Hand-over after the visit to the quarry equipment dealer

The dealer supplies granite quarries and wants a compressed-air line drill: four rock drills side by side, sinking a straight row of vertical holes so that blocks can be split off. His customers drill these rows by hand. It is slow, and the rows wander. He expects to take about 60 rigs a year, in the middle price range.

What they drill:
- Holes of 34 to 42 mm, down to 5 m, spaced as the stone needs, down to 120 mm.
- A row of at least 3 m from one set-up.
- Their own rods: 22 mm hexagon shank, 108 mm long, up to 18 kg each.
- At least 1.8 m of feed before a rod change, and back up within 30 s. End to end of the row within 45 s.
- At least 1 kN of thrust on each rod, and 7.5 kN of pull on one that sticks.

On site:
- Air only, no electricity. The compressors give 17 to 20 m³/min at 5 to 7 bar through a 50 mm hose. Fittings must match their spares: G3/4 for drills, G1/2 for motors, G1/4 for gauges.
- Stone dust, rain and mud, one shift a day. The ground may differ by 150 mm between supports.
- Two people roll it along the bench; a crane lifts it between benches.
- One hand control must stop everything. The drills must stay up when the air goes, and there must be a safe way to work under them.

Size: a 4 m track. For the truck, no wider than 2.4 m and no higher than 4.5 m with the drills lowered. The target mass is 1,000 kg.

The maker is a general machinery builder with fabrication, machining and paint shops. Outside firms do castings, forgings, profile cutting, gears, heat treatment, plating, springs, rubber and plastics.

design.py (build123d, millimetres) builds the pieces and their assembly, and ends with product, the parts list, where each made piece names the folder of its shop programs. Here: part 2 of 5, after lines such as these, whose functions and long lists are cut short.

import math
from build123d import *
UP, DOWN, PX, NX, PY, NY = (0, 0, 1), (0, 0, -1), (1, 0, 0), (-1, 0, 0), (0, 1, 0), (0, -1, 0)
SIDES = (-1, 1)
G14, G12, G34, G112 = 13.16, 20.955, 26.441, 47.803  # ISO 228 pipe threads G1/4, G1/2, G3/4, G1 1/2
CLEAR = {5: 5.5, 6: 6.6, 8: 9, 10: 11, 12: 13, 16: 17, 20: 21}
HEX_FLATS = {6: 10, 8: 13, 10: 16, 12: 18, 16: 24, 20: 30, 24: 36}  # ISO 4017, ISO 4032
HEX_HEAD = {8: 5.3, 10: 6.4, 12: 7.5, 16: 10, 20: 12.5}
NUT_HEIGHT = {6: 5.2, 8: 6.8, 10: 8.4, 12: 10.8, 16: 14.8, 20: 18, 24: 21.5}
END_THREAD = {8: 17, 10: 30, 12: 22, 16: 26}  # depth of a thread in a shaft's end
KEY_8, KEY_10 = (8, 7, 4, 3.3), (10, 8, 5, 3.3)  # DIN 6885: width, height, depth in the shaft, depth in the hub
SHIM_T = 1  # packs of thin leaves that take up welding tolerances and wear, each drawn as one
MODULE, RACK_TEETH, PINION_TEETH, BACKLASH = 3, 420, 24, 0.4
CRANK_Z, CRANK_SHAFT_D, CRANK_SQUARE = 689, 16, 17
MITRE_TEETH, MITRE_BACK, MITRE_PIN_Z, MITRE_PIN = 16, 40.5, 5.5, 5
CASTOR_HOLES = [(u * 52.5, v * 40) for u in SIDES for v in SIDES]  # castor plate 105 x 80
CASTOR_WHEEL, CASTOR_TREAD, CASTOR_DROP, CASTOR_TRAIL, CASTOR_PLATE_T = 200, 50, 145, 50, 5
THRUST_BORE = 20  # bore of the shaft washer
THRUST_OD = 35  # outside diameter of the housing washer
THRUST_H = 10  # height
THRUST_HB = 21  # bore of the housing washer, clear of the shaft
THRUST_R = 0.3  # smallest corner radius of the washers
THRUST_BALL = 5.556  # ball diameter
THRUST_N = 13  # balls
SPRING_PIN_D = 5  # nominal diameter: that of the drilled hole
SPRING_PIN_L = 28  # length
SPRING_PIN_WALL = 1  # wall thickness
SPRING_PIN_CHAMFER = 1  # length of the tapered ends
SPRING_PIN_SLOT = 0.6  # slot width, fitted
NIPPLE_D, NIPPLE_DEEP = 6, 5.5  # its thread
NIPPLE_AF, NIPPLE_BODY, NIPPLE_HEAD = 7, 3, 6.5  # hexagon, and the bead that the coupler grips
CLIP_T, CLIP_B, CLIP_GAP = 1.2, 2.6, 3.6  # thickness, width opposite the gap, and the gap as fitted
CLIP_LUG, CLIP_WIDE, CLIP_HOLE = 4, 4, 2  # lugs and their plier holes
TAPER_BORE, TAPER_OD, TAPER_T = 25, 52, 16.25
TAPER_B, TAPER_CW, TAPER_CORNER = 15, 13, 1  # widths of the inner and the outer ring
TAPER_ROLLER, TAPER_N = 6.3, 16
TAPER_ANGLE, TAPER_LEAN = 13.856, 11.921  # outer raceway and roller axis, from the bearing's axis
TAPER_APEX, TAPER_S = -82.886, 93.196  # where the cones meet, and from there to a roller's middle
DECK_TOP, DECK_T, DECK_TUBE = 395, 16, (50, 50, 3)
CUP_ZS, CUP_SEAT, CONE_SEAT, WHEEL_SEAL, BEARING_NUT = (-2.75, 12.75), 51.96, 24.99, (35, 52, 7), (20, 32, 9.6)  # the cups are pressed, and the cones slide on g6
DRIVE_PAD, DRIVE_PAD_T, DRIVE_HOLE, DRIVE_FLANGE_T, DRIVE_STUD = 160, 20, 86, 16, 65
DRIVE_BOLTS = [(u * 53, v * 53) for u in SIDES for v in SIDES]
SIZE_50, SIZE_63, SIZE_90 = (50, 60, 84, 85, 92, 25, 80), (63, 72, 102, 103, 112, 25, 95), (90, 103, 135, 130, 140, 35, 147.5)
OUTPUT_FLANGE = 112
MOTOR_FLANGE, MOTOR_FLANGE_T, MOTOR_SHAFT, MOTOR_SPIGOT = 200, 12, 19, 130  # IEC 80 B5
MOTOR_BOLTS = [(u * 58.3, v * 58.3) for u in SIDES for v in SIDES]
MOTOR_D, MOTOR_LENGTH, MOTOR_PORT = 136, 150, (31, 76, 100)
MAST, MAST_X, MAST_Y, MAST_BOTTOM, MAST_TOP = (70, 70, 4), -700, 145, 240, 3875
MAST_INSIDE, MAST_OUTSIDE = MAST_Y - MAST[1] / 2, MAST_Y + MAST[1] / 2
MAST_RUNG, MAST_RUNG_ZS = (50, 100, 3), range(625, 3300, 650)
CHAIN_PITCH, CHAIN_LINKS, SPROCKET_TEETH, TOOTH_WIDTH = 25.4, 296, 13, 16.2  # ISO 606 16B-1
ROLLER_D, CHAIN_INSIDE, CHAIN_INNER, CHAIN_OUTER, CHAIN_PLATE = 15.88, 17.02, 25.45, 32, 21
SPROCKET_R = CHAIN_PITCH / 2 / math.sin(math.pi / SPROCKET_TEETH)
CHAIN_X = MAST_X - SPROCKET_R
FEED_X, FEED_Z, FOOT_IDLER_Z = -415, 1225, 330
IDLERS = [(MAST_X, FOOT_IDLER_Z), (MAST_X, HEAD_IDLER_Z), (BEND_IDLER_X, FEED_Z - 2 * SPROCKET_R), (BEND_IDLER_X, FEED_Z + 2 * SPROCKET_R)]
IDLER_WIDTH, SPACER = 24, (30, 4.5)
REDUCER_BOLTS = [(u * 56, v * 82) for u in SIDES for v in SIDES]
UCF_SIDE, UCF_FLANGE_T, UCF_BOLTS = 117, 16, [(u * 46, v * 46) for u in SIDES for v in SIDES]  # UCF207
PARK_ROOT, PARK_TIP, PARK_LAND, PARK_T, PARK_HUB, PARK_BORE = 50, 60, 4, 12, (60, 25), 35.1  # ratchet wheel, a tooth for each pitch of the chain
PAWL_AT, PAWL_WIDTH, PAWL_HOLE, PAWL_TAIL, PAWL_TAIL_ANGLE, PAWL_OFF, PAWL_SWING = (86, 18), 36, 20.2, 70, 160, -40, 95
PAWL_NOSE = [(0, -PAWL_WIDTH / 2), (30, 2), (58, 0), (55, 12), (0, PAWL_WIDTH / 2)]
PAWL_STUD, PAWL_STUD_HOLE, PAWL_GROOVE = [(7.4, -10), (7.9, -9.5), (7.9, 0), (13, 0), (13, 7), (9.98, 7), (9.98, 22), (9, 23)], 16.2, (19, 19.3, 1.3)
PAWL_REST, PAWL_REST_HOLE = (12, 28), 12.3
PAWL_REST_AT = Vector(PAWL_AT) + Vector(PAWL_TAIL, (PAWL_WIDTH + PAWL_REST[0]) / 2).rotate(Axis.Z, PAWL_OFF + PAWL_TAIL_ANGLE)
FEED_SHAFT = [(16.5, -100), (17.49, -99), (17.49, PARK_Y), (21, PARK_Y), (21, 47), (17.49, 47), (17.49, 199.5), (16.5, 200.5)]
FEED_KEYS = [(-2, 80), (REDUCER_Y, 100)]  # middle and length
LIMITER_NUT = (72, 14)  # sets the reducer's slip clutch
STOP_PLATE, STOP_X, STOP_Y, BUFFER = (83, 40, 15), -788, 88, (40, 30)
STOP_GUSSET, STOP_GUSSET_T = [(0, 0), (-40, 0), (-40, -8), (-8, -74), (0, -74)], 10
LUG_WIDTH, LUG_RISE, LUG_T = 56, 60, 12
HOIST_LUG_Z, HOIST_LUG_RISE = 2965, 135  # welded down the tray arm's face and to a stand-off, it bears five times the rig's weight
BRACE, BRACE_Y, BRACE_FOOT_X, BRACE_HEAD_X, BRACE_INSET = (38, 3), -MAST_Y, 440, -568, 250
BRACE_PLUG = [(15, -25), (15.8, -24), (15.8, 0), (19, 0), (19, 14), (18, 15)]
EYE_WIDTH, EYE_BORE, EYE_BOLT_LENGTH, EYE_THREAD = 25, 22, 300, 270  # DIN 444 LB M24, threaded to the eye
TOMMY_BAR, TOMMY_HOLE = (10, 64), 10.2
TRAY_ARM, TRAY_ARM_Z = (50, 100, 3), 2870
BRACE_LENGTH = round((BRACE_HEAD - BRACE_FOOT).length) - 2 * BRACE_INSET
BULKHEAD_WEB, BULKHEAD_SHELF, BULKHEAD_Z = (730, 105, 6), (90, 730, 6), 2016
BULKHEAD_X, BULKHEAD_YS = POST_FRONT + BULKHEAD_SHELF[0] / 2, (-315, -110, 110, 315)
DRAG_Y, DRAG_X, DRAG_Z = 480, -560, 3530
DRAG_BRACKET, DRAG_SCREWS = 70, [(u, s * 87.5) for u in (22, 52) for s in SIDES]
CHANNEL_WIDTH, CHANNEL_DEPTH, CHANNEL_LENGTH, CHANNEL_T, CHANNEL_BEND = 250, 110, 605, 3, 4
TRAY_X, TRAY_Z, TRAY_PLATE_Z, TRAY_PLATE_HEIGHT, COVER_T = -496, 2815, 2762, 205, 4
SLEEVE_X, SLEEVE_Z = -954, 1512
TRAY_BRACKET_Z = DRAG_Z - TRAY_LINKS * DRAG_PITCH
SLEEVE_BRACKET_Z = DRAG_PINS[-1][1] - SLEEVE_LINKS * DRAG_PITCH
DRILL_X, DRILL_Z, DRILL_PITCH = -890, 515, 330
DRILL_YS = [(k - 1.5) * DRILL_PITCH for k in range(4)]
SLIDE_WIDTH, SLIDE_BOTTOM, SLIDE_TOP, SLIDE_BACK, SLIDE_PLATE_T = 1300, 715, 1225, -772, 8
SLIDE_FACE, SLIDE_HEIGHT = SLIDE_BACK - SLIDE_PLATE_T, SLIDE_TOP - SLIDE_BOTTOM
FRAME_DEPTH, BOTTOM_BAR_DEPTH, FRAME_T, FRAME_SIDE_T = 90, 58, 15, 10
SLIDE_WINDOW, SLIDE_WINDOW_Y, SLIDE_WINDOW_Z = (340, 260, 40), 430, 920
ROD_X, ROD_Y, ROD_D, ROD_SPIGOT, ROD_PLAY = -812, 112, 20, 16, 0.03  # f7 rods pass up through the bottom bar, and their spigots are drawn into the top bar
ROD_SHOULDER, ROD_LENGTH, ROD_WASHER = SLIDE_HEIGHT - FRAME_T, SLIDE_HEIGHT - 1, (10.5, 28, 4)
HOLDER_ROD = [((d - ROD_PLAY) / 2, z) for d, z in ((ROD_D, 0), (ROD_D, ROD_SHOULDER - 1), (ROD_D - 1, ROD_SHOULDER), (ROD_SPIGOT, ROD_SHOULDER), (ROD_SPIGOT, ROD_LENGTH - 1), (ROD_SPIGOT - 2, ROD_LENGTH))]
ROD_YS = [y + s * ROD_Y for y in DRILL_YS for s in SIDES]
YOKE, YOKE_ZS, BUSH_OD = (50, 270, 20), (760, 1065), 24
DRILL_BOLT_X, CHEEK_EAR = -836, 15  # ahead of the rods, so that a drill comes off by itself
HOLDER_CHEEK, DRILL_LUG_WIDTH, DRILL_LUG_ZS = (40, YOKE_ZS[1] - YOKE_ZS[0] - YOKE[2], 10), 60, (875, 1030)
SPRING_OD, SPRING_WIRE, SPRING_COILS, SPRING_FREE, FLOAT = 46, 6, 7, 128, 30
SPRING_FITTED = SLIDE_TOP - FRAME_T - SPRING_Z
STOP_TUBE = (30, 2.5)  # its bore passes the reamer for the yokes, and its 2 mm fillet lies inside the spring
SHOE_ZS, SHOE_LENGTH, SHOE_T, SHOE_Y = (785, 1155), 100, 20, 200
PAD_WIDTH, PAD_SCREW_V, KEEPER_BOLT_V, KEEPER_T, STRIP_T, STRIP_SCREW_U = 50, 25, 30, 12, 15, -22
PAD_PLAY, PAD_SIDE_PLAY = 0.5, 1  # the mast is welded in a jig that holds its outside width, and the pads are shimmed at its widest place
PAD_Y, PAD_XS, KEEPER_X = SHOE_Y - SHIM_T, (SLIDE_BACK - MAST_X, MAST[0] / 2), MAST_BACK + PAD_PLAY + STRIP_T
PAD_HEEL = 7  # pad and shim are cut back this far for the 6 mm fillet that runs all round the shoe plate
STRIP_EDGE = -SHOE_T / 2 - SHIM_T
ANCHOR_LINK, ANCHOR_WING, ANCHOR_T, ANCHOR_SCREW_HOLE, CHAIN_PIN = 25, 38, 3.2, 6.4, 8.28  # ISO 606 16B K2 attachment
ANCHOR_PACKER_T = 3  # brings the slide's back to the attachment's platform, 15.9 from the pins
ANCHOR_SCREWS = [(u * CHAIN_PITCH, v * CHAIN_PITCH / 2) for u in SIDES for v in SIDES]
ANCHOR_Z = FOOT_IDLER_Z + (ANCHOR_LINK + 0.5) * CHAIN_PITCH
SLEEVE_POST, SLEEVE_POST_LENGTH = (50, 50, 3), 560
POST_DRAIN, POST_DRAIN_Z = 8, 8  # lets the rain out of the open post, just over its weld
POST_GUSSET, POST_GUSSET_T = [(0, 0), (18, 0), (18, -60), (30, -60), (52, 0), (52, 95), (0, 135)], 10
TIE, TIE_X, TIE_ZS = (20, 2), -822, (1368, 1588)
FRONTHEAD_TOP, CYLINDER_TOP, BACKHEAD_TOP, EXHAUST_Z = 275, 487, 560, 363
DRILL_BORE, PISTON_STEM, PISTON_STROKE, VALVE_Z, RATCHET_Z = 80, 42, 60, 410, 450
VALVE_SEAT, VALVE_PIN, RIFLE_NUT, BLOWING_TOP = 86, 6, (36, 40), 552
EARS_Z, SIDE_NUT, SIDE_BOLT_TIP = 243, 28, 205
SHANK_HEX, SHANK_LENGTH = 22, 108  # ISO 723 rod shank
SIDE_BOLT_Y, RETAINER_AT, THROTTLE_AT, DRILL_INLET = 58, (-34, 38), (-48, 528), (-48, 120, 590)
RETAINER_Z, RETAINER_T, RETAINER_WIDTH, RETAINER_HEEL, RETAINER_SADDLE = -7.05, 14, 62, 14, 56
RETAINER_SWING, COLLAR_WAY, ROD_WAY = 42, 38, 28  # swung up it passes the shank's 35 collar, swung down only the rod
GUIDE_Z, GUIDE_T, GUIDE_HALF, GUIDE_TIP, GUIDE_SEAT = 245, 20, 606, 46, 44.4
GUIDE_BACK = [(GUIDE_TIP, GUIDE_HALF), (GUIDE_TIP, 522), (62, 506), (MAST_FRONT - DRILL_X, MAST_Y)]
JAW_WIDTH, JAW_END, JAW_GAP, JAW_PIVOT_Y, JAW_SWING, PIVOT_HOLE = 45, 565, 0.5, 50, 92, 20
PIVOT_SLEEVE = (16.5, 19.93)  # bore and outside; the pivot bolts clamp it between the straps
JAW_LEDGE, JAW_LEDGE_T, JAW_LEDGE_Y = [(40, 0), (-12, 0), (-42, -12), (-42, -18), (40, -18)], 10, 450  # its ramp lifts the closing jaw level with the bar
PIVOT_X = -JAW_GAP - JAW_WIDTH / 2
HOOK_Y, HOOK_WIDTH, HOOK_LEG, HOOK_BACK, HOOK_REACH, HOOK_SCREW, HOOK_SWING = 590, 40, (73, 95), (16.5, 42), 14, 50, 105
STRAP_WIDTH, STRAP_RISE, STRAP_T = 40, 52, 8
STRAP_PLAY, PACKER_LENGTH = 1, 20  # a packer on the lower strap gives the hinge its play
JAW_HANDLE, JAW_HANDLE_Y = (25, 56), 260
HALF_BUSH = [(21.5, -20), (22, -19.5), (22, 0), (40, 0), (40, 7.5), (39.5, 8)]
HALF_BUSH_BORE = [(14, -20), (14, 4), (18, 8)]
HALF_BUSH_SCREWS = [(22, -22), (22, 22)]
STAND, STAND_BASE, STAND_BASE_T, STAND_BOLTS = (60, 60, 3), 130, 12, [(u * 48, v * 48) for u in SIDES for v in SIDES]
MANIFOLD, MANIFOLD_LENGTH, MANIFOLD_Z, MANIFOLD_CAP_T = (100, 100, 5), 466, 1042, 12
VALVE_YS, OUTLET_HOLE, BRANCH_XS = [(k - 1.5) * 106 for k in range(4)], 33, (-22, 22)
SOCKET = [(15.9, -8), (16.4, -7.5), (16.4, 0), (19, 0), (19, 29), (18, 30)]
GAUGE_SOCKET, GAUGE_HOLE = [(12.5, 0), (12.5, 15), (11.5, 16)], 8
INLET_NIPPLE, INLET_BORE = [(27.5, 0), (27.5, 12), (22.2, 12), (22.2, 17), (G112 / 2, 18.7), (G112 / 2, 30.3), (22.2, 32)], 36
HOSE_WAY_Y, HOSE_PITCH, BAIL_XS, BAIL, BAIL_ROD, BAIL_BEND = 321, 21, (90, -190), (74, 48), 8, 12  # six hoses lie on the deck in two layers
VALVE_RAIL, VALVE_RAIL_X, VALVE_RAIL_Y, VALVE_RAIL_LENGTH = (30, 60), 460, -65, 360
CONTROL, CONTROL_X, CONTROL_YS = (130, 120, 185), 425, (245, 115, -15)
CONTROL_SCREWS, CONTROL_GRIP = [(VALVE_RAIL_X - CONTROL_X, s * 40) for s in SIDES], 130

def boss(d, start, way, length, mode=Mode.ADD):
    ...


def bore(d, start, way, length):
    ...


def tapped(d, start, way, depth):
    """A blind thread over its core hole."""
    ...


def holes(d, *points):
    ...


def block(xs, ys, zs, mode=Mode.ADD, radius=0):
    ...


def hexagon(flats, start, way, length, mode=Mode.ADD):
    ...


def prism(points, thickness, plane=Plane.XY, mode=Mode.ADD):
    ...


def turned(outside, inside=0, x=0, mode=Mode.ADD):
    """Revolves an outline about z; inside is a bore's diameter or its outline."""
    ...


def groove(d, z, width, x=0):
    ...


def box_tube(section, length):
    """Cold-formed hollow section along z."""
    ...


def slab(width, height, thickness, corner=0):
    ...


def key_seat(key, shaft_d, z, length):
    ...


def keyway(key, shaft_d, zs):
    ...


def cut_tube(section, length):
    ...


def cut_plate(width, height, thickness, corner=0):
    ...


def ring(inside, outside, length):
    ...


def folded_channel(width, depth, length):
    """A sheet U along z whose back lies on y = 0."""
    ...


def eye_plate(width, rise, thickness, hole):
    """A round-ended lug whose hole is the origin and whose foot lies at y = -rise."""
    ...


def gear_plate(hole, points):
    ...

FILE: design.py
def make_bearing_plate():
    return gear_plate(12, UCF_BOLTS)


def make_reducer_plate():
    with BuildPart() as plate:
        add(gear_plate(10, REDUCER_BOLTS))
        holes(PAWL_STUD_HOLE, PAWL_AT)
        holes(PAWL_REST_HOLE, PAWL_REST_AT)
    return plate.part


def parking_teeth():
    corners = [Vector(r, 0).rotate(Axis.Z, 360 * k / SPROCKET_TEETH - turn) for k in range(SPROCKET_TEETH) for r, turn in ((PARK_TIP, PARK_LAND), (PARK_TIP, 0), (PARK_ROOT, 0))]
    with BuildSketch(mode=Mode.PRIVATE) as outline:
        Polygon(*[(p.X, p.Y) for p in corners], align=None)
    return outline.sketch


def make_parking_wheel():
    with BuildPart() as wheel:
        extrude(parking_teeth(), PARK_T)
        boss(PARK_HUB[0], (0, 0, 0), UP, PARK_HUB[1])
        Hole(PARK_BORE / 2)
        keyway(KEY_10, PARK_BORE, (0, PARK_HUB[1]))
    return wheel.part


def make_parking_pawl():
    """Its tail's weight keeps it in the teeth, or, thrown over centre, on its rest."""
    with BuildPart() as pawl:
        with BuildSketch():
            Polygon(*PAWL_NOSE, align=None)
            with PolarLocations(PAWL_TAIL / 2, 1, PAWL_TAIL_ANGLE):
                SlotCenterToCenter(PAWL_TAIL, PAWL_WIDTH)
        extrude(amount=PARK_T)
        Hole(PAWL_HOLE / 2)
    return pawl.part


def make_pawl_stud():
    with BuildPart() as stud:
        turned(PAWL_STUD)
        groove(*PAWL_GROOVE)
    return stud.part


def make_pawl_rest():
    return ring(0, *PAWL_REST)


def make_feed_shaft():
    with BuildPart() as shaft:
        turned(FEED_SHAFT)
        for z, length in FEED_KEYS:
            key_seat(KEY_10, SIZE_90[5], z, length)
        tapped(16, (0, 0, FEED_SHAFT[-1][1]), DOWN, END_THREAD[16])
    return shaft.part


def make_stop_plate():
    with BuildPart() as plate:
        slab(*STOP_PLATE)
        holes(8, (STOP_X - MAST_X + (MAST_RUNG[0] + STOP_PLATE[0]) / 2, 0))
    return plate.part


def make_stop_gusset():
    with BuildPart() as gusset:
        prism(STOP_GUSSET, STOP_GUSSET_T)
    return gusset.part


def make_lug():
    return eye_plate(LUG_WIDTH, LUG_RISE, LUG_T, CLEAR[20])


def make_hoist_lug():
    return eye_plate(LUG_WIDTH, HOIST_LUG_RISE, LUG_T, CLEAR[20])


def make_brace_tube():
    with BuildPart() as tube:
        turned([(BRACE[0] / 2, 0), (BRACE[0] / 2, BRACE_LENGTH)], BRACE[0] - 2 * BRACE[1])
        bore(TOMMY_HOLE, (BRACE[0] / 2, 0, BRACE_LENGTH / 2), NX, BRACE[0])
    return tube.part


def make_brace_plug():
    with BuildPart() as plug:
        turned(BRACE_PLUG, 24)
    return plug.part


def make_brace_plug_left():
    """Tapped left-hand, so that turning the tube fits the brace to the lugs of the bolted mast, without straining it."""
    return make_brace_plug()


def make_tommy_bar():
    return ring(0, *TOMMY_BAR)


def make_tray_arm():
    return cut_tube(TRAY_ARM, 2 * DRAG_Y - CHANNEL_WIDTH)


def make_hose_channel():
    return folded_channel(CHANNEL_WIDTH, CHANNEL_DEPTH, CHANNEL_LENGTH)


def make_tray_plate():
    with BuildPart() as plate:
        block((-CHANNEL_WIDTH / 2, CHANNEL_WIDTH / 2), (0, TRAY_PLATE_HEIGHT), (0, COVER_T))
        holes(CLEAR[6], *[(v, TRAY_BRACKET_Z - u - TRAY_PLATE_Z) for u, v in DRAG_SCREWS])
    return plate.part


def make_sleeve_plate():
    with BuildPart() as plate:
        block((-CHANNEL_WIDTH / 2, CHANNEL_WIDTH / 2), (0, CHANNEL_LENGTH), (0, COVER_T))
        holes(CLEAR[6], *[(v, SLEEVE_BRACKET_Z - u - SLEEVE_Z) for u, v in DRAG_SCREWS])
    return plate.part


def make_bulkhead_web():
    return cut_plate(*BULKHEAD_WEB)


def make_bulkhead_shelf():
    with BuildPart() as shelf:
        slab(*BULKHEAD_SHELF, 5)
        holes(OUTLET_HOLE, *[(0, y) for y in BULKHEAD_YS])
    return shelf.part


# ================================================================ slide and drill holders
def make_slide_plate():
    middle = SLIDE_BOTTOM + SLIDE_HEIGHT / 2
    with BuildPart() as plate:
        slab(SLIDE_WIDTH, SLIDE_HEIGHT, SLIDE_PLATE_T)
        holes(CLEAR[6], *[(u, ANCHOR_Z + v - middle) for u, v in ANCHOR_SCREWS])
        with BuildSketch():
            with Locations(*[(s * SLIDE_WINDOW_Y, SLIDE_WINDOW_Z - middle) for s in SIDES]):
                RectangleRounded(*SLIDE_WINDOW)
        extrude(amount=SLIDE_PLATE_T, mode=Mode.SUBTRACT)
    return plate.part


def make_anchor_packer():
    with BuildPart() as packer:
        slab(2 * ANCHOR_WING, 2 * CHAIN_PITCH, ANCHOR_PACKER_T)
        holes(CLEAR[6], *ANCHOR_SCREWS)
    return packer.part


def frame_bar(depth, hole):
    with BuildPart() as bar:
        block((-depth, 0), (FRAME_SIDE_T - SLIDE_WIDTH / 2, SLIDE_WIDTH / 2 - FRAME_SIDE_T), (0, FRAME_T))
        holes(hole, *[(ROD_X - SLIDE_FACE, y) for y in ROD_YS])
    return bar.part


def make_slide_top_bar():
    return frame_bar(FRAME_DEPTH, ROD_SPIGOT)


def make_slide_bottom_bar():
    return frame_bar(BOTTOM_BAR_DEPTH, ROD_D)


def make_slide_side():
    return cut_plate(FRAME_DEPTH, SLIDE_HEIGHT, FRAME_SIDE_T)


def make_shoe_plate():
    back = KEEPER_X - SHIM_T - MAST_X
    with BuildPart() as shoe:
        block((SLIDE_BACK - MAST_X, back), (-SHOE_LENGTH / 2, SHOE_LENGTH / 2), (0, SHOE_T))
        holes(CLEAR[6], (0, -PAD_SCREW_V), (0, PAD_SCREW_V))
        for s in SIDES:
            tapped(10, (back, s * KEEPER_BOLT_V, SHOE_T / 2), NX, 21)
    return shoe.part


def make_slide_pad():
    with BuildPart() as pad:
        block(PAD_XS, (-SHOE_LENGTH / 2, SHOE_LENGTH / 2), (0, PAD_WIDTH))
        chamfer(pad.edges().group_by(Axis.Z)[0].sort_by(Axis.X)[0], PAD_HEEL)
        block((-MAST[0] / 2 - PAD_PLAY, MAST[0]), (-SHOE_LENGTH, SHOE_LENGTH), (PAD_Y - MAST_OUTSIDE - PAD_SIDE_PLAY, PAD_WIDTH), Mode.SUBTRACT)
        holes(6, (0, -PAD_SCREW_V), (0, PAD_SCREW_V))
    return pad.part


def make_pad_shim():
    with BuildPart() as shim:
        block((PAD_XS[0] + PAD_HEEL, PAD_XS[1]), (-SHOE_LENGTH / 2, SHOE_LENGTH / 2), (0, SHIM_T))
        holes(CLEAR[6], (0, -PAD_SCREW_V), (0, PAD_SCREW_V))
    return shim.part


def make_keeper_strip():
    with BuildPart() as strip:
        block((STRIP_EDGE - PAD_WIDTH, STRIP_EDGE), (-SHOE_LENGTH / 2, SHOE_LENGTH / 2), (0, STRIP_T))
        holes(6, (STRIP_SCREW_U, -PAD_SCREW_V), (STRIP_SCREW_U, PAD_SCREW_V))
    return strip.part


def keeper_plate(reach, thickness):
    with BuildPart() as plate:
        block((-reach, SHOE_T / 2 + 8), (-SHOE_LENGTH / 2, SHOE_LENGTH / 2), (0, thickness))
        holes(CLEAR[10], (0, -KEEPER_BOLT_V), (0, KEEPER_BOLT_V))
    return plate.part


def make_keeper():
    with BuildPart() as keeper:
        add(keeper_plate(PAD_WIDTH - STRIP_EDGE, KEEPER_T))
        holes(CLEAR[6], (STRIP_SCREW_U, -PAD_SCREW_V), (STRIP_SCREW_U, PAD_SCREW_V))
    return keeper.part


def make_keeper_shim():
    return keeper_plate(SHOE_T / 2 - 0.5, SHIM_T)


def make_sleeve_post():
    with BuildPart() as post:
        box_tube(SLEEVE_POST, SLEEVE_POST_LENGTH)
        bore(POST_DRAIN, (0, 0, POST_DRAIN_Z), PY, SLEEVE_POST[1])
    return post.part


def make_post_gusset():
    with BuildPart() as gusset:
        prism(POST_GUSSET, POST_GUSSET_T)
    return gusset.part


def make_tie_tube():
    return ring(TIE[0] - 2 * TIE[1], TIE[0], 2 * DRAG_Y - SLEEVE_POST[1])


def make_holder_yoke():
    with BuildPart() as yoke:
        slab(*YOKE, 12)
        holes(BUSH_OD, (0, -ROD_Y), (0, ROD_Y))
        for s in SIDES:  # for the grease nipples
            bore(6, (0, s * ROD_Y, YOKE[2] / 2), NX, YOKE[0])
    return yoke.part


def make_holder_cheek():
    width, height, thickness = HOLDER_CHEEK
    reach = ROD_X - DRILL_BOLT_X
    bolts = [(-reach, z - YOKE_ZS[0] - YOKE[2]) for z in DRILL_LUG_ZS]
    with BuildPart() as cheek:
        with BuildSketch():
            Rectangle(width, height, align=(Align.CENTER, Align.MIN))
            with Locations(*bolts):
                Circle(CHEEK_EAR)
                Rectangle(reach, 2 * CHEEK_EAR, align=(Align.MIN, Align.CENTER))
        extrude(amount=thickness)
        holes(CLEAR[12], *bolts)
    return cheek.part


def make_holder_rod():
    with BuildPart() as rod:
        turned(HOLDER_ROD)
        tapped(10, (0, 0, ROD_LENGTH), DOWN, END_THREAD[10])
    return rod.part


def make_holder_spring():
    return ring(SPRING_OD - 2 * SPRING_WIRE, SPRING_OD, SPRING_FITTED)


def make_stop_tube():
    return ring(STOP_TUBE[0] - 2 * STOP_TUBE[1], STOP_TUBE[0], SPRING_FITTED - FLOAT)


# ================================================================ rod guide
def make_guide_bar():
    half = [(JAW_GAP, GUIDE_HALF)] + GUIDE_BACK
    with BuildPart() as bar:
        with BuildSketch() as outline:
            Polygon(*[(u, -v) for u, v in half], *half[::-1], align=None)
            fillet(outline.vertices(), 8)
        extrude(amount=GUIDE_T)
        holes(GUIDE_SEAT, *[(0, y) for y in DRILL_YS])
        holes(6, *[(u, y + v) for y in DRILL_YS for u, v in HALF_BUSH_SCREWS])
    return bar.part


def make_jaw_ledge():
    with BuildPart() as ledge:
        prism(JAW_LEDGE, JAW_LEDGE_T)
    return ledge.part


def make_guide_jaw():
    start = JAW_PIVOT_Y - JAW_WIDTH / 2
    with BuildPart() as jaw:
        with BuildSketch() as outline:  # the square heel stops the jaw on the bar when it is open
            with Locations((-JAW_GAP, start)):
                Rectangle(JAW_WIDTH, JAW_END - start, align=(Align.MAX, Align.MIN))
            fillet(outline.vertices().group_by(Axis.Y)[0].sort_by(Axis.X)[-1], JAW_WIDTH / 2)
            fillet(outline.vertices().group_by(Axis.Y)[-1], 8)
        extrude(amount=GUIDE_T)
        holes(GUIDE_SEAT, *[(0, y) for y in DRILL_YS[2:]])
        holes(6, *[(-u, y + v) for y in DRILL_YS[2:] for u, v in HALF_BUSH_SCREWS])
        holes(PIVOT_HOLE, (PIVOT_X, JAW_PIVOT_Y))
    return jaw.part


def make_jaw_hook():
    """A C-clamp round the bar's end. Its screw points at its pivot, so tightening cannot swing it off."""
    (inner, outer), (throat, back), r = HOOK_LEG, HOOK_BACK, HOOK_WIDTH / 2
    with BuildPart() as hook:
        with BuildSketch() as outline:
            Polygon((-r, 0), (r, 0), (r, throat), (inner, throat), (inner, -HOOK_REACH), (outer, -HOOK_REACH), (outer, back), (-r, back), align=None)
            fillet(outline.vertices().filter_by(lambda v: 1 < abs(v.Y) < back - 1), 3)
            fillet(outline.vertices().group_by(Axis.Y)[-1], 18)
            Circle(r)
        extrude(amount=GUIDE_T)
        Hole(PIVOT_HOLE / 2)
        bore(10, (outer, 0, GUIDE_T / 2), NX, outer - inner)
    return hook.part


def make_jaw_strap():
    return eye_plate(STRAP_WIDTH, STRAP_RISE, STRAP_T, 16.3)


def make_strap_packer():
    return cut_plate(STRAP_WIDTH, PACKER_LENGTH, STRAP_PLAY)


def make_pivot_sleeve():
    return ring(*PIVOT_SLEEVE, GUIDE_T + STRAP_PLAY)


def make_jaw_handle():
    return ring(0, *JAW_HANDLE)


def make_half_bush():
    with BuildPart() as bush:
        turned(HALF_BUSH, HALF_BUSH_BORE)
        split(bisect_by=Plane.YZ.offset(JAW_GAP))
        holes(CLEAR[6], *HALF_BUSH_SCREWS)
    return bush.part


# ================================================================ valve stand
def make_stand_base():
    with BuildPart() as base:
        slab(STAND_BASE, STAND_BASE, STAND_BASE_T, 10)
        holes(CLEAR[12], *STAND_BOLTS)
    return base.part


def make_stand_post():
    return cut_tube(STAND, MANIFOLD_Z - MANIFOLD[1] / 2 - DECK_TOP - STAND_BASE_T)


def make_manifold():
    with BuildPart() as tube:
        box_tube(MANIFOLD, MANIFOLD_LENGTH)
        for y in VALVE_YS:
            bore(OUTLET_HOLE, (0, 0, MANIFOLD_LENGTH / 2 + y), PY, MANIFOLD[1])
        bore(GAUGE_HOLE, (0, 0, MANIFOLD_LENGTH / 2), PX, MANIFOLD[0])
    return tube.part


def manifold_cap(hole, *points):
    with BuildPart() as cap:
        slab(MANIFOLD[0] - 4, MANIFOLD[1] - 4, MANIFOLD_CAP_T, 8)
        holes(hole, *points)
    return cap.part


def make_inlet_cap():
    return manifold_cap(INLET_BORE, (0, 0))


def make_branch_cap():
    return manifold_cap(G12, *[(x, 0) for x in BRANCH_XS])


def make_hose_socket():
    with BuildPart() as socket:
        turned(SOCKET, G34)
    return socket.part


def make_gauge_socket():
    with BuildPart() as socket:
        turned(GAUGE_SOCKET, G14)
    return socket.part


def make_inlet_nipple():
    with BuildPart() as nipple:
        turned(INLET_NIPPLE, INLET_BORE)
    return nipple.part


def make_valve_rail():
    with BuildPart() as rail:
        slab(*VALVE_RAIL, VALVE_RAIL_LENGTH)
        for y in CONTROL_YS:
            for u, v in CONTROL_SCREWS:
                tapped(8, (CONTROL_X + u - VALVE_RAIL_X, -VALVE_RAIL[1] / 2, y + v - VALVE_RAIL_Y), PY, 14)
    return rail.part


def make_hose_bail():
    half, height = BAIL[0] / 2, BAIL[1]
    with BuildPart() as bail:
        with BuildLine(Plane.XZ) as path:
            FilletPolyline((-half, 0), (-half, height), (half, height), (half, 0), radius=BAIL_BEND)
        with BuildSketch():
            with Locations((-half, 0)):
                Circle(BAIL_ROD / 2)
        sweep(path=path.line)
    return bail.part


# ================================================================ bought: fasteners and bearings
def make_hex_bolt(d, length):
    with BuildPart() as bolt:
        hexagon(HEX_FLATS[d], (0, 0, 0), UP, HEX_HEAD[d])
        boss(d, (0, 0, 0), DOWN, length)
    return bolt.part


def make_cap_screw(d, length):
    with BuildPart() as screw:
        boss({5: 8.5, 6: 10, 8: 13, 10: 16, 20: 30}[d], (0, 0, 0), UP, d)
        boss(d, (0, 0, 0), DOWN, length)
        hexagon(0.8 * d, (0, 0, d), DOWN, 0.55 * d, Mode.SUBTRACT)
    return screw.part


def make_stud(d, length):
    with BuildPart() as stud:
        boss(d, (0, 0, 0), DOWN, length)
    return stud.part


def make_nut(d, locking=False):
    with BuildPart() as nut:
        hexagon(HEX_FLATS[d], (0, 0, 0), UP, NUT_HEIGHT[d])
        if locking:
            boss(0.88 * HEX_FLATS[d], (0, 0, NUT_HEIGHT[d]), UP, 0.3 * d)
        Hole(d / 2)
    return nut.part


def make_key(key, length):
    with BuildPart() as part:
        with BuildSketch():
            SlotOverall(length, key[0])
        extrude(amount=key[1])
    return part.part


def make_circlip(inside, outside, thickness):
    with BuildPart() as clip:
        turned([(outside / 2, 0), (outside / 2, thickness)], inside)
        block((-2, 2), (-outside, 0), (0, thickness), Mode.SUBTRACT)
    return clip.part


def make_eye_bolt():
    with BuildPart() as bolt:
        boss(45, (0, -EYE_WIDTH / 2, 0), PY, EYE_WIDTH)
        boss(24, (0, 0, 0), UP, EYE_BOLT_LENGTH)
        bore(EYE_BORE, (0, -EYE_WIDTH, 0), PY, 2 * EYE_WIDTH)
    return bolt.part


def make_buffer(size, d, stud):
    with BuildPart() as buffer:
        boss(size[0], (0, 0, 0), UP, size[1])
        boss(d, (0, 0, 0), DOWN, stud)
    return buffer.part


def make_dowel(d, length):
    with BuildPart() as dowel:
        boss(d, (0, 0, 0), UP, length)
        chamfer(dowel.edges().filter_by(GeomType.CIRCLE), d / 10)
    return dowel.part


def make_grease_nipple():
    with BuildPart() as nipple:
        Cylinder(NIPPLE_D / 2, NIPPLE_DEEP, align=(Align.CENTER, Align.CENTER, Align.MAX))
        chamfer(nipple.edges().group_by(Axis.Z)[0], 0.6)
        with BuildSketch():
            RegularPolygon(NIPPLE_AF / 2, 6, major_radius=False, rotation=30)
        extrude(amount=NIPPLE_BODY)
        with BuildSketch(Plane((0, 0, NIPPLE_BODY), PX, NY)):  # half the head
            Polygon((0, 0), (3, 0), (2.45, 1.4), (2.45, 2.8), (NIPPLE_HEAD / 2, 3.8), (NIPPLE_HEAD / 2, 4.9), (1.6, 7.5), (0, 7.5), align=None)
        revolve(axis=Axis.Z)
        with Locations((0, 0, NIPPLE_BODY + 7.5)):
            Cylinder(1, 1, mode=Mode.SUBTRACT)
            with Locations((0, 0, -0.9)):
                Sphere(0.9)  # the ball that closes it
        bore(2.5, (0, 0, -NIPPLE_DEEP), UP, NIPPLE_DEEP + NIPPLE_BODY)
    return nipple.part


def make_pawl_circlip():
    inner, across = PAWL_GROOVE[0] / 2, (CLIP_GAP + CLIP_WIDE) / 2
    down = math.sqrt((inner + CLIP_LUG - CLIP_HOLE) ** 2 - across ** 2)
    with BuildPart() as clip:
        with BuildSketch() as flat:
            with Locations((0, 0.2 * CLIP_B)):
                Circle(inner + 0.8 * CLIP_B)  # off centre: the ring thins toward its lugs
            with Locations((-across, -0.6 * inner), (across, -0.6 * inner)):
                Rectangle(CLIP_WIDE, inner + CLIP_LUG, align=(Align.CENTER, Align.MAX))
            Circle(inner + CLIP_LUG, mode=Mode.INTERSECT)
            Circle(inner, mode=Mode.SUBTRACT)
            Rectangle(CLIP_GAP, inner + 2 * CLIP_LUG, align=(Align.CENTER, Align.MAX), mode=Mode.SUBTRACT)
            fillet(flat.vertices(), 0.15 * CLIP_B)
            with Locations((-across, -down), (across, -down)):
                Circle(CLIP_HOLE / 2, mode=Mode.SUBTRACT)
        extrude(amount=CLIP_T)
    return clip.part


def make_holder_bush():
    with BuildPart() as bush:  # grease from the middle groove drives the dust out at both ends
        turned([(BUSH_OD / 2, 0), (BUSH_OD / 2, YOKE[2])], ROD_D + 0.05)
        bore(ROD_D + 1.5, (0, 0, YOKE[2] / 2 - 2), UP, 4)
        bore(3, (0, 0, YOKE[2] / 2), NX, BUSH_OD)
    return bush.part

def make_spring_pin():
    with BuildPart() as pin:
        with Locations((0, 0, -SPRING_PIN_L / 2)):
            Cylinder(SPRING_PIN_D / 2, SPRING_PIN_L)
            chamfer(pin.edges().filter_by(GeomType.CIRCLE), SPRING_PIN_CHAMFER, 0.5 * SPRING_PIN_WALL)
            Cylinder(SPRING_PIN_D / 2 - SPRING_PIN_WALL, SPRING_PIN_L, mode=Mode.SUBTRACT)
        with Locations((0, -SPRING_PIN_D / 2, -SPRING_PIN_L / 2)):
            Box(SPRING_PIN_SLOT, SPRING_PIN_D, SPRING_PIN_L, mode=Mode.SUBTRACT)
    return pin.part


def thrust_washer(bore, outside):
    with BuildPart() as washer:
        Cylinder(outside / 2, (THRUST_H - 0.55 * THRUST_BALL) / 2, align=(Align.CENTER, Align.CENTER, Align.MIN))
        Cylinder(bore / 2, THRUST_H, mode=Mode.SUBTRACT)
        fillet(washer.edges().filter_by(GeomType.CIRCLE).group_by(Axis.Z)[0], THRUST_R)
        with Locations((0, 0, THRUST_H / 2 + 0.02 * THRUST_BALL - 0.02)):
            Torus((THRUST_BORE + THRUST_OD) / 4, 0.52 * THRUST_BALL, mode=Mode.SUBTRACT)  # the groove that the balls run in
    return washer.part


def make_thrust_housing_washer():
    return thrust_washer(THRUST_HB, THRUST_OD)


def make_thrust_balls():
    with BuildPart() as balls:
        Cylinder((THRUST_BORE + THRUST_OD) / 4 + 0.58 * THRUST_BALL, 0.35 * THRUST_BALL)  # the cage
        Cylinder((THRUST_BORE + THRUST_OD) / 4 - 0.58 * THRUST_BALL, THRUST_H, mode=Mode.SUBTRACT)
        with PolarLocations((THRUST_BORE + THRUST_OD) / 4, THRUST_N):
            Sphere(THRUST_BALL / 2)
    return Pos(0, 0, THRUST_H / 2) * balls.part


def make_thrust_shaft_washer():
    return Location((0, 0, THRUST_H), (180, 0, 0)) * thrust_washer(THRUST_BORE, THRUST_OD - 0.2)


def make_taper_cup():
    slope = math.tan(math.radians(TAPER_ANGLE))
    with BuildPart() as cup:
        turned([(TAPER_OD / 2, 0), (TAPER_OD / 2, TAPER_CW)], [(0.04 + (z - TAPER_APEX) * slope, z) for z in (0, TAPER_CW)])
        fillet(cup.edges().filter_by(GeomType.CIRCLE).group_by(Axis.Z)[0].sort_by(SortBy.RADIUS)[-1], TAPER_CORNER)
    return cup.part


def make_taper_cone():
    half, length = math.radians(TAPER_ANGLE - TAPER_LEAN), 0.68 * TAPER_B  # a roller's own taper and length
    low, high = TAPER_T - 0.87 * TAPER_B, TAPER_T - 0.19 * TAPER_B  # the raceway lies between two ribs
    r_low, r_high = ((z - TAPER_APEX) * math.tan(math.radians(TAPER_LEAN) - half) + 0.05 for z in (low, high))
    cage, flare = (TAPER_BORE + TAPER_OD) / 4 + 0.2 * TAPER_ROLLER, 0.41 * TAPER_B * math.tan(math.radians(TAPER_LEAN))
    with BuildPart() as cone:
        with Locations((0, 0, (low + high) / 2)):
            Cone(cage - flare, cage + flare, 0.82 * TAPER_B)
            Cone(cage - flare - 0.12 * TAPER_ROLLER, cage + flare - 0.12 * TAPER_ROLLER, 0.82 * TAPER_B, mode=Mode.SUBTRACT)
        with PolarLocations(0, TAPER_N), Locations(Pos(0, 0, TAPER_APEX) * Rot(0, TAPER_LEAN, 0) * Pos(0, 0, TAPER_S)):
            Cone((TAPER_S - length / 2) * math.tan(half), (TAPER_S + length / 2) * math.tan(half), length)
        turned([(r_low + 0.12 * TAPER_ROLLER, TAPER_T - TAPER_B), (r_low + 0.12 * TAPER_ROLLER, low), (r_low, low), (r_high, high), (r_high + 0.35 * TAPER_ROLLER, high), (r_high + 0.35 * TAPER_ROLLER, TAPER_T)], TAPER_BORE)
    return cone.part


def make_wheel_seal():
    shaft, seat, width = WHEEL_SEAL
    with BuildPart() as seal:
        turned([(seat / 2, 0), (seat / 2, width)], [(seat / 2 - 2, 0), (seat / 2 - 2, width - 2), (shaft / 2 + 3, width - 2), (shaft / 2 + 3, 1), (shaft / 2, 1.5), (shaft / 2, 2.5), (shaft / 2 + 1, width - 2), (shaft / 2, width)])
    return seal.part


def make_wheel_cap():
    _, seat, width = WHEEL_SEAL
    with BuildPart() as cap:
        boss(seat, (0, 0, 0), UP, width)
        bore(seat - 4, (0, 0, 2), UP, width)
    return cap.part


def make_bearing_nut():
    thread, outside, height = BEARING_NUT
    with BuildPart() as nut:
        turned([(outside / 2, 0), (outside / 2, height - 3), (outside / 2 - 2.5, height - 3), (outside / 2 - 2.5, height)], thread)
        with PolarLocations(outside / 2, 4):
            Box(4, 4, 2 * height, mode=Mode.SUBTRACT)
    return nut.part


def make_flange_bearing_housing():
    with BuildPart() as housing:
        slab(UCF_SIDE, UCF_SIDE, UCF_FLANGE_T, 12.5)
        turned([(45, 0), (45, UCF_FLANGE_T), (42, 31), (39, 34)])
        Hole(46.2 / 2)
        bore(66, (0, 0, 29), UP, 5)
        holes(14, *UCF_BOLTS)
    return housing.part


def make_flange_bearing_ring():
    with BuildPart() as part:
        turned([(23.05, 1.5), (23.05, 44.4)], SIZE_90[5])
        bore(8, (0, 0, 39), PX, 30)
    return part.part


# ================================================================ bought: jack gears and castors
def make_mitre_gear():
    r, inner = MODULE * MITRE_TEETH / 2, 0.68
    flank = [(-4, 2.4), (-1.8, 2.4), (0, 2.15), (1.5, 1.6), (2.7, 1)]
    with BuildPart() as tooth:
        for f in (1, inner):
            with BuildSketch(Plane((r * f, 0, MITRE_BACK - r * f), (1, 0, 1), (-1, 0, 1))):
                Polygon(*[(u * f, -v * f) for u, v in flank], *[(u * f, v * f) for u, v in flank[::-1]], align=None)
        loft(ruled=True)
    with BuildPart() as gear:
        turned([(15, 0), (15, 10.5), (19, 10.5), (21.8, 13.4), (14.2, 22.8)], CRANK_SHAFT_D)
        with PolarLocations(0, MITRE_TEETH):
            add(tooth.part)
        bore(MITRE_PIN, (-r, 0, MITRE_PIN_Z), PX, 2 * r)
    return gear.part


def make_castor_plate():
    with BuildPart() as plate:
        turned([(14, -34), (14, -30.2), (9, -30.2), (9, -16), (42, -16), (46, -CASTOR_PLATE_T)])  # king pin and upper race
        with BuildSketch():
            RectangleRounded(140, 110, 10)
        extrude(amount=-CASTOR_PLATE_T)
        holes(CLEAR[10], *CASTOR_HOLES)
    return plate.part


def make_castor_fork():
    with BuildPart() as fork:
        prism([(-44, -24), (CASTOR_TRAIL - 18, -CASTOR_DROP - 10), (CASTOR_TRAIL, -CASTOR_DROP - 20), (CASTOR_TRAIL + 18, -CASTOR_DROP - 10), (50, -24)], 72, Plane.YZ.offset(-36))
        block((-30, 30), (-CASTOR_WHEEL, CASTOR_WHEEL), (-2 * CASTOR_DROP, -30), Mode.SUBTRACT)
        prism([(40, -30), (96, -34), (96, -50), (104, -54), (104, -38), (136, -58), (140, -54), (100, -28), (40, -24)], 44, Plane.YZ.offset(-22))  # lock pedal and shoe, drawn as one with the fork
        boss(88, (0, 0, -16.1), DOWN, 10)
        bore(18.2, (0, 0, 0), DOWN, 40)
        boss(16, (-40, CASTOR_TRAIL, -CASTOR_DROP), PX, 80)
        for s in SIDES:
            hexagon(24, (s * 36, CASTOR_TRAIL, -CASTOR_DROP), (s, 0, 0), 8)
    return fork.part


def make_castor_wheel():
    r, half = CASTOR_WHEEL / 2, CASTOR_TREAD / 2
    side = [(22, 29.8), (26, 7), (r - 20, 7), (r - 14, half), (r - 5, half), (r, half - 7)]
    with BuildPart() as wheel:
        turned([(u, -z) for u, z in side] + side[::-1], 16.2)
        with PolarLocations(r / 2 + 4, 6):
            Box(r - 34, 8, CASTOR_TREAD - 12)
    return wheel.part


# ================================================================ bought: feed chain and sprockets
def chain_pins():
    """x and z of each pin: up the front of the mast, over the head, down the back and round the drive sprocket."""
    foot, head, low, high = IDLERS
    wraps = [(head, 180, -180), (high, 180, 90), ((FEED_X, FEED_Z), 90, -180), (low, 90, 90), (foot, 0, -180)]
    on = lambda centre, angle: Vector(centre) + Vector(SPROCKET_R, 0).rotate(Axis.Z, angle)
    pins, start, run = [], on(foot, 180), 0
    for centre, angle, wrap in wraps:
        span = on(centre, angle) - start
        straight, curved = span.length / CHAIN_PITCH, abs(wrap) / 360 * SPROCKET_TEETH
        while (s := len(pins) - run) < straight + curved - 0.001:
            pins.append(start + span * (s / straight) if s < straight else on(centre, angle + wrap * (s - straight) / curved))
        start, run = on(centre, angle + wrap), run + straight + curved
    return pins


def tooth_gap(x, z):
    """The direction from a sprocket's axis to a roller that lies in it."""
    way = min((pin - Vector(x, z) for pin in chain_pins()), key=lambda v: v.length).normalized()
    return way.X, 0, way.Y


def make_chain_link(outer, pinned=True):
    outside, inside, height = (CHAIN_OUTER, CHAIN_INNER + 0.1, CHAIN_PLATE - 2) if outer else (CHAIN_INNER, CHAIN_INSIDE, CHAIN_PLATE)
    with BuildPart() as link:
        with BuildSketch():
            SlotCenterToCenter(CHAIN_PITCH, height)
        extrude(amount=outside / 2, both=True)
        Box(3 * CHAIN_PITCH, CHAIN_PLATE, inside, mode=Mode.SUBTRACT)
        with GridLocations(CHAIN_PITCH, 0, 2, 1):
            Cylinder((CHAIN_PIN if outer else ROLLER_D) / 2, inside)
            if not (outer and pinned):
                Hole(CHAIN_PIN / 2 + 0.05)
    return link.part


def make_feed_chain():
    """Its two ends meet on the pins of the slide's anchor."""
    pins, links, solids = chain_pins(), [make_chain_link(False), make_chain_link(True)], []
    for k, (p, q) in enumerate(zip(pins, pins[1:] + pins[:1])):
        link = make_chain_link(True, pinned=False) if k == ANCHOR_LINK else links[k % 2]
        solids += [solid.moved(Location((p + q) / 2, (0, 0, math.degrees(math.atan2(q.Y - p.Y, q.X - p.X))))) for solid in link.solids()]
    return Part(Compound(solids).wrapped)


def make_chain_anchor():
    half, side, back = (CHAIN_PITCH + CHAIN_PLATE) / 2, CHAIN_OUTER / 2 + 0.1, SLIDE_BACK + ANCHOR_PACKER_T - CHAIN_X
    with BuildPart() as anchor:
        for s in SIDES:
            block((back, CHAIN_PLATE / 2), (s * side, s * (side + ANCHOR_T)), (-half, half))
            block((back, back + ANCHOR_T), (s * side, s * ANCHOR_WING), (-half, half))
            boss(CHAIN_PIN, (0, -side, s * CHAIN_PITCH / 2), PY, 2 * side)
        for u, v in ANCHOR_SCREWS:
            bore(ANCHOR_SCREW_HOLE, (back, u, v), PX, ANCHOR_T)
    return anchor.part


def sprocket_teeth():
    with BuildSketch(mode=Mode.PRIVATE) as outline:
        Circle(SPROCKET_R + 5)
        with PolarLocations(SPROCKET_R, SPROCKET_TEETH):
            Circle(8, mode=Mode.SUBTRACT)
            Polygon((-4, -6.9), (8, -13.9), (8, 13.9), (-4, 6.9), align=None, mode=Mode.SUBTRACT)
    extrude(outline.sketch, TOOTH_WIDTH / 2, both=True)


def make_drive_sprocket():
    with BuildPart() as sprocket:
        sprocket_teeth()
        boss(78, (0, 0, 0), UP, 32)
        Hole(SIZE_90[5] / 2)
        keyway(KEY_10, SIZE_90[5], (-TOOTH_WIDTH, 32))
        bore(8, (0, 0, 24), NX, 40)
    return sprocket.part


def make_idler_sprocket():
    with BuildPart() as sprocket:
        sprocket_teeth()
        Hole(30.1 / 2)
        bore(38.1, (0, 0, -4.05), UP, 8.1)
    return sprocket.part


def make_idler_bearing():
    with BuildPart() as part:
        turned([(15, -IDLER_WIDTH / 2), (15, -4), (19, -4), (19, 4), (15, 4), (15, IDLER_WIDTH / 2)], 20.1)
    return part.part


# ================================================================ bought: worm reducers and air motors
def reducer_case(size, flange):
    """The output turns about z; the worm lies along y at x = -centres, with its input flange at +y."""
    centres, half, back, thick, hub, shaft, face = size
    block((-back + 6, half - 6), (-half + 6, half - 6), (-thick / 2 + 5, thick / 2 - 5), radius=10)
    for s in SIDES:  # the mounting rims of both faces
        with BuildSketch(Plane.XY.offset(s * thick / 2), mode=Mode.PRIVATE) as rim:
            with Locations(((half - back) / 2, 0)):
                RectangleRounded(half + back, 2 * half, 10)
                RectangleRounded(half + back - 0.6 * half, 1.4 * half, 8, mode=Mode.SUBTRACT)
            Circle(0.62 * half)
        extrude(rim.sketch, -s * 14)
    for k in range(-2, 3):  # cooling ribs
        block((-0.3 * centres, half), (-half, half), (k * thick / 8 - 1.5, k * thick / 8 + 1.5))
    boss(0.9 * centres + 6, (-centres, -half, 0), PY, half + face)
    boss(flange, (-centres, face, 0), NY, MOTOR_FLANGE_T)


def reducer_room(size):
    centres, half, back, thick, hub, shaft, face = size
    bore(1.6 * centres + 4, (0, 0, -0.2 * centres - 0.1), UP, 0.4 * centres + 0.2)
    bore(shaft + 15.1, (0, 0, -hub), UP, 2 * hub)
    bore(0.4 * centres + 8.1, (-centres, -half + 8, 0), PY, 2 * half - 16)
    bore(26.1, (-centres, 0, 0), PY, face)
    bore(0.8 * centres, (-centres, -half, 0), PY, 4)


def motor_seat(size):
    centres, face = size[0], size[6]
    bore(MOTOR_SPIGOT, (-centres, face, 0), NY, 4)
    for u, v in MOTOR_BOLTS:
        bore(10, (u - centres, face, v), NY, MOTOR_FLANGE_T)


def make_traverse_housing():
    with BuildPart() as housing:
        reducer_case(SIZE_63, MOTOR_FLANGE)
        boss(100, (0, 0, -OUTPUT_FLANGE), UP, OUTPUT_FLANGE)
        with Locations((0, 0, -80)), PolarLocations(52, 8, 22.5):
            Box(16, 6, 60)
        block((-71, 71), (-71, 71), (-OUTPUT_FLANGE, DRIVE_FLANGE_T - OUTPUT_FLANGE), radius=3)
        bore(60, (0, 0, -SIZE_63[3] / 2), DOWN, OUTPUT_FLANGE)
        reducer_room(SIZE_63)
        motor_seat(SIZE_63)
        for u, v in DRIVE_BOLTS:
            bore(CLEAR[10], (u, v, -OUTPUT_FLANGE), UP, DRIVE_FLANGE_T)
    return housing.part


def make_feed_housing():
    with BuildPart() as housing:
        reducer_case(SIZE_90, 110)
        reducer_room(SIZE_90)
        holes(CLEAR[10], *REDUCER_BOLTS)
        bore(42, (-SIZE_90[0], SIZE_90[6], 0), NY, 4)
    return housing.part


def make_first_stage_housing():
    with BuildPart() as housing:
        reducer_case(SIZE_50, MOTOR_FLANGE)
        reducer_room(SIZE_50)
        motor_seat(SIZE_50)
    return housing.part


def make_worm_cap(size):
    with BuildPart() as cap:
        boss(0.8 * size[0], (-size[0], -size[1] - 1, 0), PY, 5)
    return cap.part


def make_worm_wheel(size, key, limiter=False):
    centres, hub, shaft = size[0], size[4], size[5]
    half = [(0.8 * centres - 0.3, 0.2 * centres), (shaft / 2 + 7.5, 0.2 * centres), (shaft / 2 + 7.5, hub / 2)]
    with BuildPart() as wheel:
        turned([(r, -z) for r, z in half[::-1]] + half, shaft)
        if limiter:
            turned([(LIMITER_NUT[0] / 2, hub / 2), (LIMITER_NUT[0] / 2, hub / 2 + LIMITER_NUT[1])], shaft)
        keyway(key, shaft, (-hub, hub))
    return wheel.part


def make_worm(size, stub=0):
    """Its input is bored for the motor's shaft, or ends in a keyed stub for the stage before it."""
    centres, half, face = size[0], size[1], size[6]
    with BuildPart() as worm:
        boss(0.4 * centres, (-centres, 9 - half, 0), PY, 2 * half - 18)
        for s in SIDES:  # its two bearings
            boss(0.4 * centres + 8, (-centres, s * (half - 8.1), 0), (0, -s, 0), 14)
        boss(26, (-centres, half - 10, 0), PY, face - half + 5)
        if stub:
            boss(25, (-centres, face - 5, 0), PY, stub)
            block((-centres + 8, -centres + 15.5), (face + 10, face + 60), (-4, 4))
        else:
            bore(MOTOR_SHAFT, (-centres, face, 0), NY, 41)
            block((-centres, -centres + 12), (face - 41, face), (-3, 3), Mode.SUBTRACT)
    return worm.part


def make_air_motor():
    port_x, port_y, port_z = MOTOR_PORT
    r = MOTOR_D / 2
    with BuildPart() as case:
        turned([(MOTOR_SPIGOT / 2 - 0.03, -3.5), (MOTOR_SPIGOT / 2 - 0.03, 0), (MOTOR_FLANGE / 2, 0), (MOTOR_FLANGE / 2, MOTOR_FLANGE_T), (r + 2, MOTOR_FLANGE_T), (r - 4, 40), (r, 44),
                (r, MOTOR_LENGTH - 22), (r + 3, MOTOR_LENGTH - 22), (r + 3, MOTOR_LENGTH - 10), (r - 10, MOTOR_LENGTH), (30, MOTOR_LENGTH + 3), (26, MOTOR_LENGTH + 14)])
        block((-port_x - 18, port_x + 18), (30, port_y), (port_z - 18, port_z + 18), radius=4)
        bore(84, (0, -6, 49.9), UP, 70.2)  # the eccentric chamber
        bore(MOTOR_SHAFT + 0.1, (0, 0, -4), UP, MOTOR_LENGTH)
        for u, v in MOTOR_BOLTS:
            bore(CLEAR[10], (u, v, 0), UP, MOTOR_FLANGE_T)
        for s in SIDES:
            bore(G12, (s * port_x, port_y, port_z), NY, 14)
            bore(11, (s * port_x, port_y, port_z), NY, port_y)
    return case.part


def make_air_motor_rotor():
    with BuildPart() as rotor:
        turned([(MOTOR_SHAFT / 2, -40), (MOTOR_SHAFT / 2, 50), (31, 50), (31, 120), (MOTOR_SHAFT / 2, 120), (MOTOR_SHAFT / 2, 142)])
        with Locations((0, 0, 85)), PolarLocations(30, 6):  # vanes, drawn in
            Box(11, 4, 70)
        block((0, 11.9), (-3, 3), (-38, -8))
    return rotor.part


# ================================================================ bought: rock drill
def drill_lug(z):
    x = DRILL_BOLT_X - DRILL_X
    block((30, x), (-DRILL_LUG_WIDTH / 2, DRILL_LUG_WIDTH / 2), (z - 20, z + 20))
    boss(40, (x, -DRILL_LUG_WIDTH / 2, z), PY, DRILL_LUG_WIDTH)
    bore(12.2, (x, -DRILL_LUG_WIDTH / 2, z), PY, DRILL_LUG_WIDTH)


def drill_ears(z, height):
    with BuildSketch(Plane.XY.offset(z), mode=Mode.PRIVATE) as ears:
        SlotCenterToCenter(2 * SIDE_BOLT_Y, 34, rotation=90)
    extrude(ears.sketch, height)
    for s in SIDES:
        bore(16.2, (0, s * SIDE_BOLT_Y, z), UP, height)


def valve_pin(mode):
    boss(VALVE_PIN, (-VALVE_SEAT / 2, 0, VALVE_Z), UP, CYLINDER_TOP - VALVE_Z, mode)


def make_valve_pin():
    with BuildPart() as pin:
        valve_pin(Mode.ADD)
    return pin.part


def make_drill_fronthead():
    x, y = RETAINER_AT
    heel = Vector(-RETAINER_HEEL, RETAINER_T / 2).rotate(Axis.Z, -RETAINER_SWING)
    with BuildPart() as head:
        turned([(26, 0), (30, 4), (30, 44), (36, 52), (36, 150), (43, 162), (43, 235), (46, 245), (46, FRONTHEAD_TOP - 2), (44, FRONTHEAD_TOP)])
        drill_ears(EARS_Z, 28)
        block((-47, -30), (-22, 22), (175, 262), radius=5)
        with BuildSketch(Plane.XY.offset(24)):  # the retainer's ears
            with Locations((x, 0)):
                SlotCenterToCenter(2 * y, 32, rotation=90)
        extrude(amount=34)
        block((x - RETAINER_HEEL, x + 8), (-RETAINER_WIDTH / 2, RETAINER_WIDTH / 2), (RETAINER_Z + heel.Y, 24))  # the seat of the shut retainer's heel
        for s in SIDES:
            bore(RETAINER_T + 0.2, (x, s * y, 0), UP, 58)
        Hole(44.1 / 2)
        bore(62.1, (0, 0, 164.9), UP, FRONTHEAD_TOP)
    return head.part


def make_drill_cylinder():
    with BuildPart() as cylinder:
        turned([(31, 262.2), (31, FRONTHEAD_TOP), (44, FRONTHEAD_TOP), (46, FRONTHEAD_TOP + 2), (46, VALVE_Z - 12), (49, VALVE_Z), (49, CYLINDER_TOP - 2), (47, CYLINDER_TOP)])
        block((-53, -25), (-28, 28), (FRONTHEAD_TOP + 8, CYLINDER_TOP - 4), radius=7)  # the rib over the air passages
        boss(76, (-25, 0, EXHAUST_Z), NX, 33)
        boss(50, (-25, 0, EXHAUST_Z), NX, 41)
        drill_lug(DRILL_LUG_ZS[0] - DRILL_Z)
        Hole((PISTON_STEM + 0.1) / 2, 2 * CYLINDER_TOP)
        bore(DRILL_BORE, (0, 0, 305), UP, CYLINDER_TOP)
        bore(VALVE_SEAT, (0, 0, VALVE_Z), UP, CYLINDER_TOP)
        valve_pin(Mode.SUBTRACT)
        bore(32, (0, 0, EXHAUST_Z), NX, 70)
    return cylinder.part


def make_drill_backhead():
    (x, z), (_, inlet_y, inlet_z) = THROTTLE_AT, DRILL_INLET
    with BuildPart() as head:
        turned([(47, CYLINDER_TOP), (49, CYLINDER_TOP + 2), (49, BACKHEAD_TOP - 22), (42, BACKHEAD_TOP - 6), (26, BACKHEAD_TOP), (16, BACKHEAD_TOP)])
        hexagon(30, (0, 0, BACKHEAD_TOP), UP, 14)
        drill_ears(BACKHEAD_TOP - 44, 40)
        drill_lug(DRILL_LUG_ZS[1] - DRILL_Z)
        boss(50, (x, -62, z), PY, 132)  # throttle barrel, lever and swivel nut
        boss(38, (x, -84, z), PY, 22)
        block((x - 8, x + 62), (-92, -80), (z - 9, z + 9), radius=4)
        hexagon(41, (x, 70, z), PY, 18)
        with BuildLine(Plane.YZ.offset(x)) as elbow:
            FilletPolyline((86, z), (inlet_y, z), (inlet_y, inlet_z - 20), radius=24)
        with BuildSketch(Plane((x, 86, z), z_dir=PY)):
            Circle(15)
            Circle(9.5, mode=Mode.SUBTRACT)
        sweep(path=elbow.line)
        boss(36, DRILL_INLET, DOWN, 20)
        bore(G34, DRILL_INLET, DOWN, 14)
        bore(19, DRILL_INLET, DOWN, 20)
        bore(19, (x, -10, z), PY, 98)
        bore(18, (x, 0, z), PX, 36)
        bore(64, (0, 0, CYLINDER_TOP), UP, 50)
        boss(24, (0, 0, CYLINDER_TOP), UP, 50)
        bore(8, (0, 0, CYLINDER_TOP), UP, BLOWING_TOP - CYLINDER_TOP)
        bore(14, (0, 0, BLOWING_TOP), UP, 4)
    return head.part


def make_drill_side_bolt():
    with BuildPart() as bolt:
        turned([(7, SIDE_BOLT_TIP), (8, SIDE_BOLT_TIP + 1), (8, BACKHEAD_TOP - 4), (13, BACKHEAD_TOP - 4), (13, BACKHEAD_TOP + 6), (9, BACKHEAD_TOP + 10)])
    return bolt.part


def make_side_bolt_nut():
    with BuildPart() as nut:
        hexagon(HEX_FLATS[16], (0, 0, EARS_Z), DOWN, SIDE_NUT)
        bore(16, (0, 0, EARS_Z), DOWN, SIDE_NUT)
    return nut.part


def make_retainer_bolt():  # drawn as one with its spring, sleeve and nut
    """An eye bolt whose spring draws the retainer against the fronthead, so that it snaps open and shut."""
    r, inner = RETAINER_T / 2, RETAINER_WIDTH / 2 + 0.2 - RETAINER_AT[1]
    with BuildPart() as bolt:
        turned([(r, 10), (r, 58), (14, 58), (14, 122), (11, 126), (11, 142), (7, 147)])
        block((-13, 13), (inner, 13), (RETAINER_Z - 13, 23.9), radius=8)
        bore(RETAINER_T + 0.2, (0, inner, RETAINER_Z), PY, 26)
    return bolt.part


def make_drill_retainer():
    """A stirrup on two trunnions, which lie along y through the origin."""
    half, rod = RETAINER_WIDTH / 2, -RETAINER_AT[0]
    with BuildPart() as retainer:
        with BuildSketch() as outline:
            with Locations((-RETAINER_HEEL, 0)):
                Rectangle(RETAINER_HEEL + RETAINER_SADDLE + ROD_WAY / 2 + RETAINER_T, RETAINER_WIDTH, align=(Align.MIN, Align.CENTER))
            fillet(outline.vertices().group_by(Axis.X)[-1], half - 1)
            with Locations((rod, 0)):
                Circle(COLLAR_WAY / 2, mode=Mode.SUBTRACT)
            with Locations(((rod + RETAINER_SADDLE) / 2, 0)):
                SlotCenterToCenter(RETAINER_SADDLE - rod, ROD_WAY, mode=Mode.SUBTRACT)
        extrude(amount=RETAINER_T / 2, both=True)
        boss(RETAINER_T - 0.1, (0, -half - 20, 0), PY, 2 * half + 40)
    return retainer.part


def make_exhaust_band():
    with BuildPart() as band:
        boss(80, (-53.2, 0, EXHAUST_Z), NX, 4.8)
        block((-58, -53.2), (-52, -30), (EXHAUST_Z - 14, EXHAUST_Z + 14))  # its screw housing
        bore(76, (0, 0, EXHAUST_Z), NX, 70)
    return band.part


def make_exhaust_cap():
    with BuildPart() as cap:
        with BuildSketch(Plane((-58, 0, EXHAUST_Z), NY, NX)) as outline:
            Circle(53)
            Rectangle(64, 82, align=(Align.CENTER, Align.MAX))
            fillet(outline.vertices().filter_by(lambda v: -60 < v.Y < -20), 25)
        extrude(amount=36)
        fillet(cap.faces().sort_by(Axis.X)[0].edges().filter_by(lambda e: e.center().Z > EXHAUST_Z - 81), 15)
        bore(50, (-58, 0, EXHAUST_Z), NX, 28)
        block((-86, -68), (-22, 22), (EXHAUST_Z - 90, EXHAUST_Z), Mode.SUBTRACT)
    return cap.part


def make_drill_chuck():
    with BuildPart() as chuck:
        turned([(22, 4), (22, 165), (31, 165), (31, 262)])
        hexagon(SHANK_HEX + 0.3, (0, 0, 4), UP, SHANK_LENGTH, Mode.SUBTRACT)
        bore(PISTON_STEM + 0.2, (0, 0, SHANK_LENGTH), UP, FRONTHEAD_TOP)
    return chuck.part
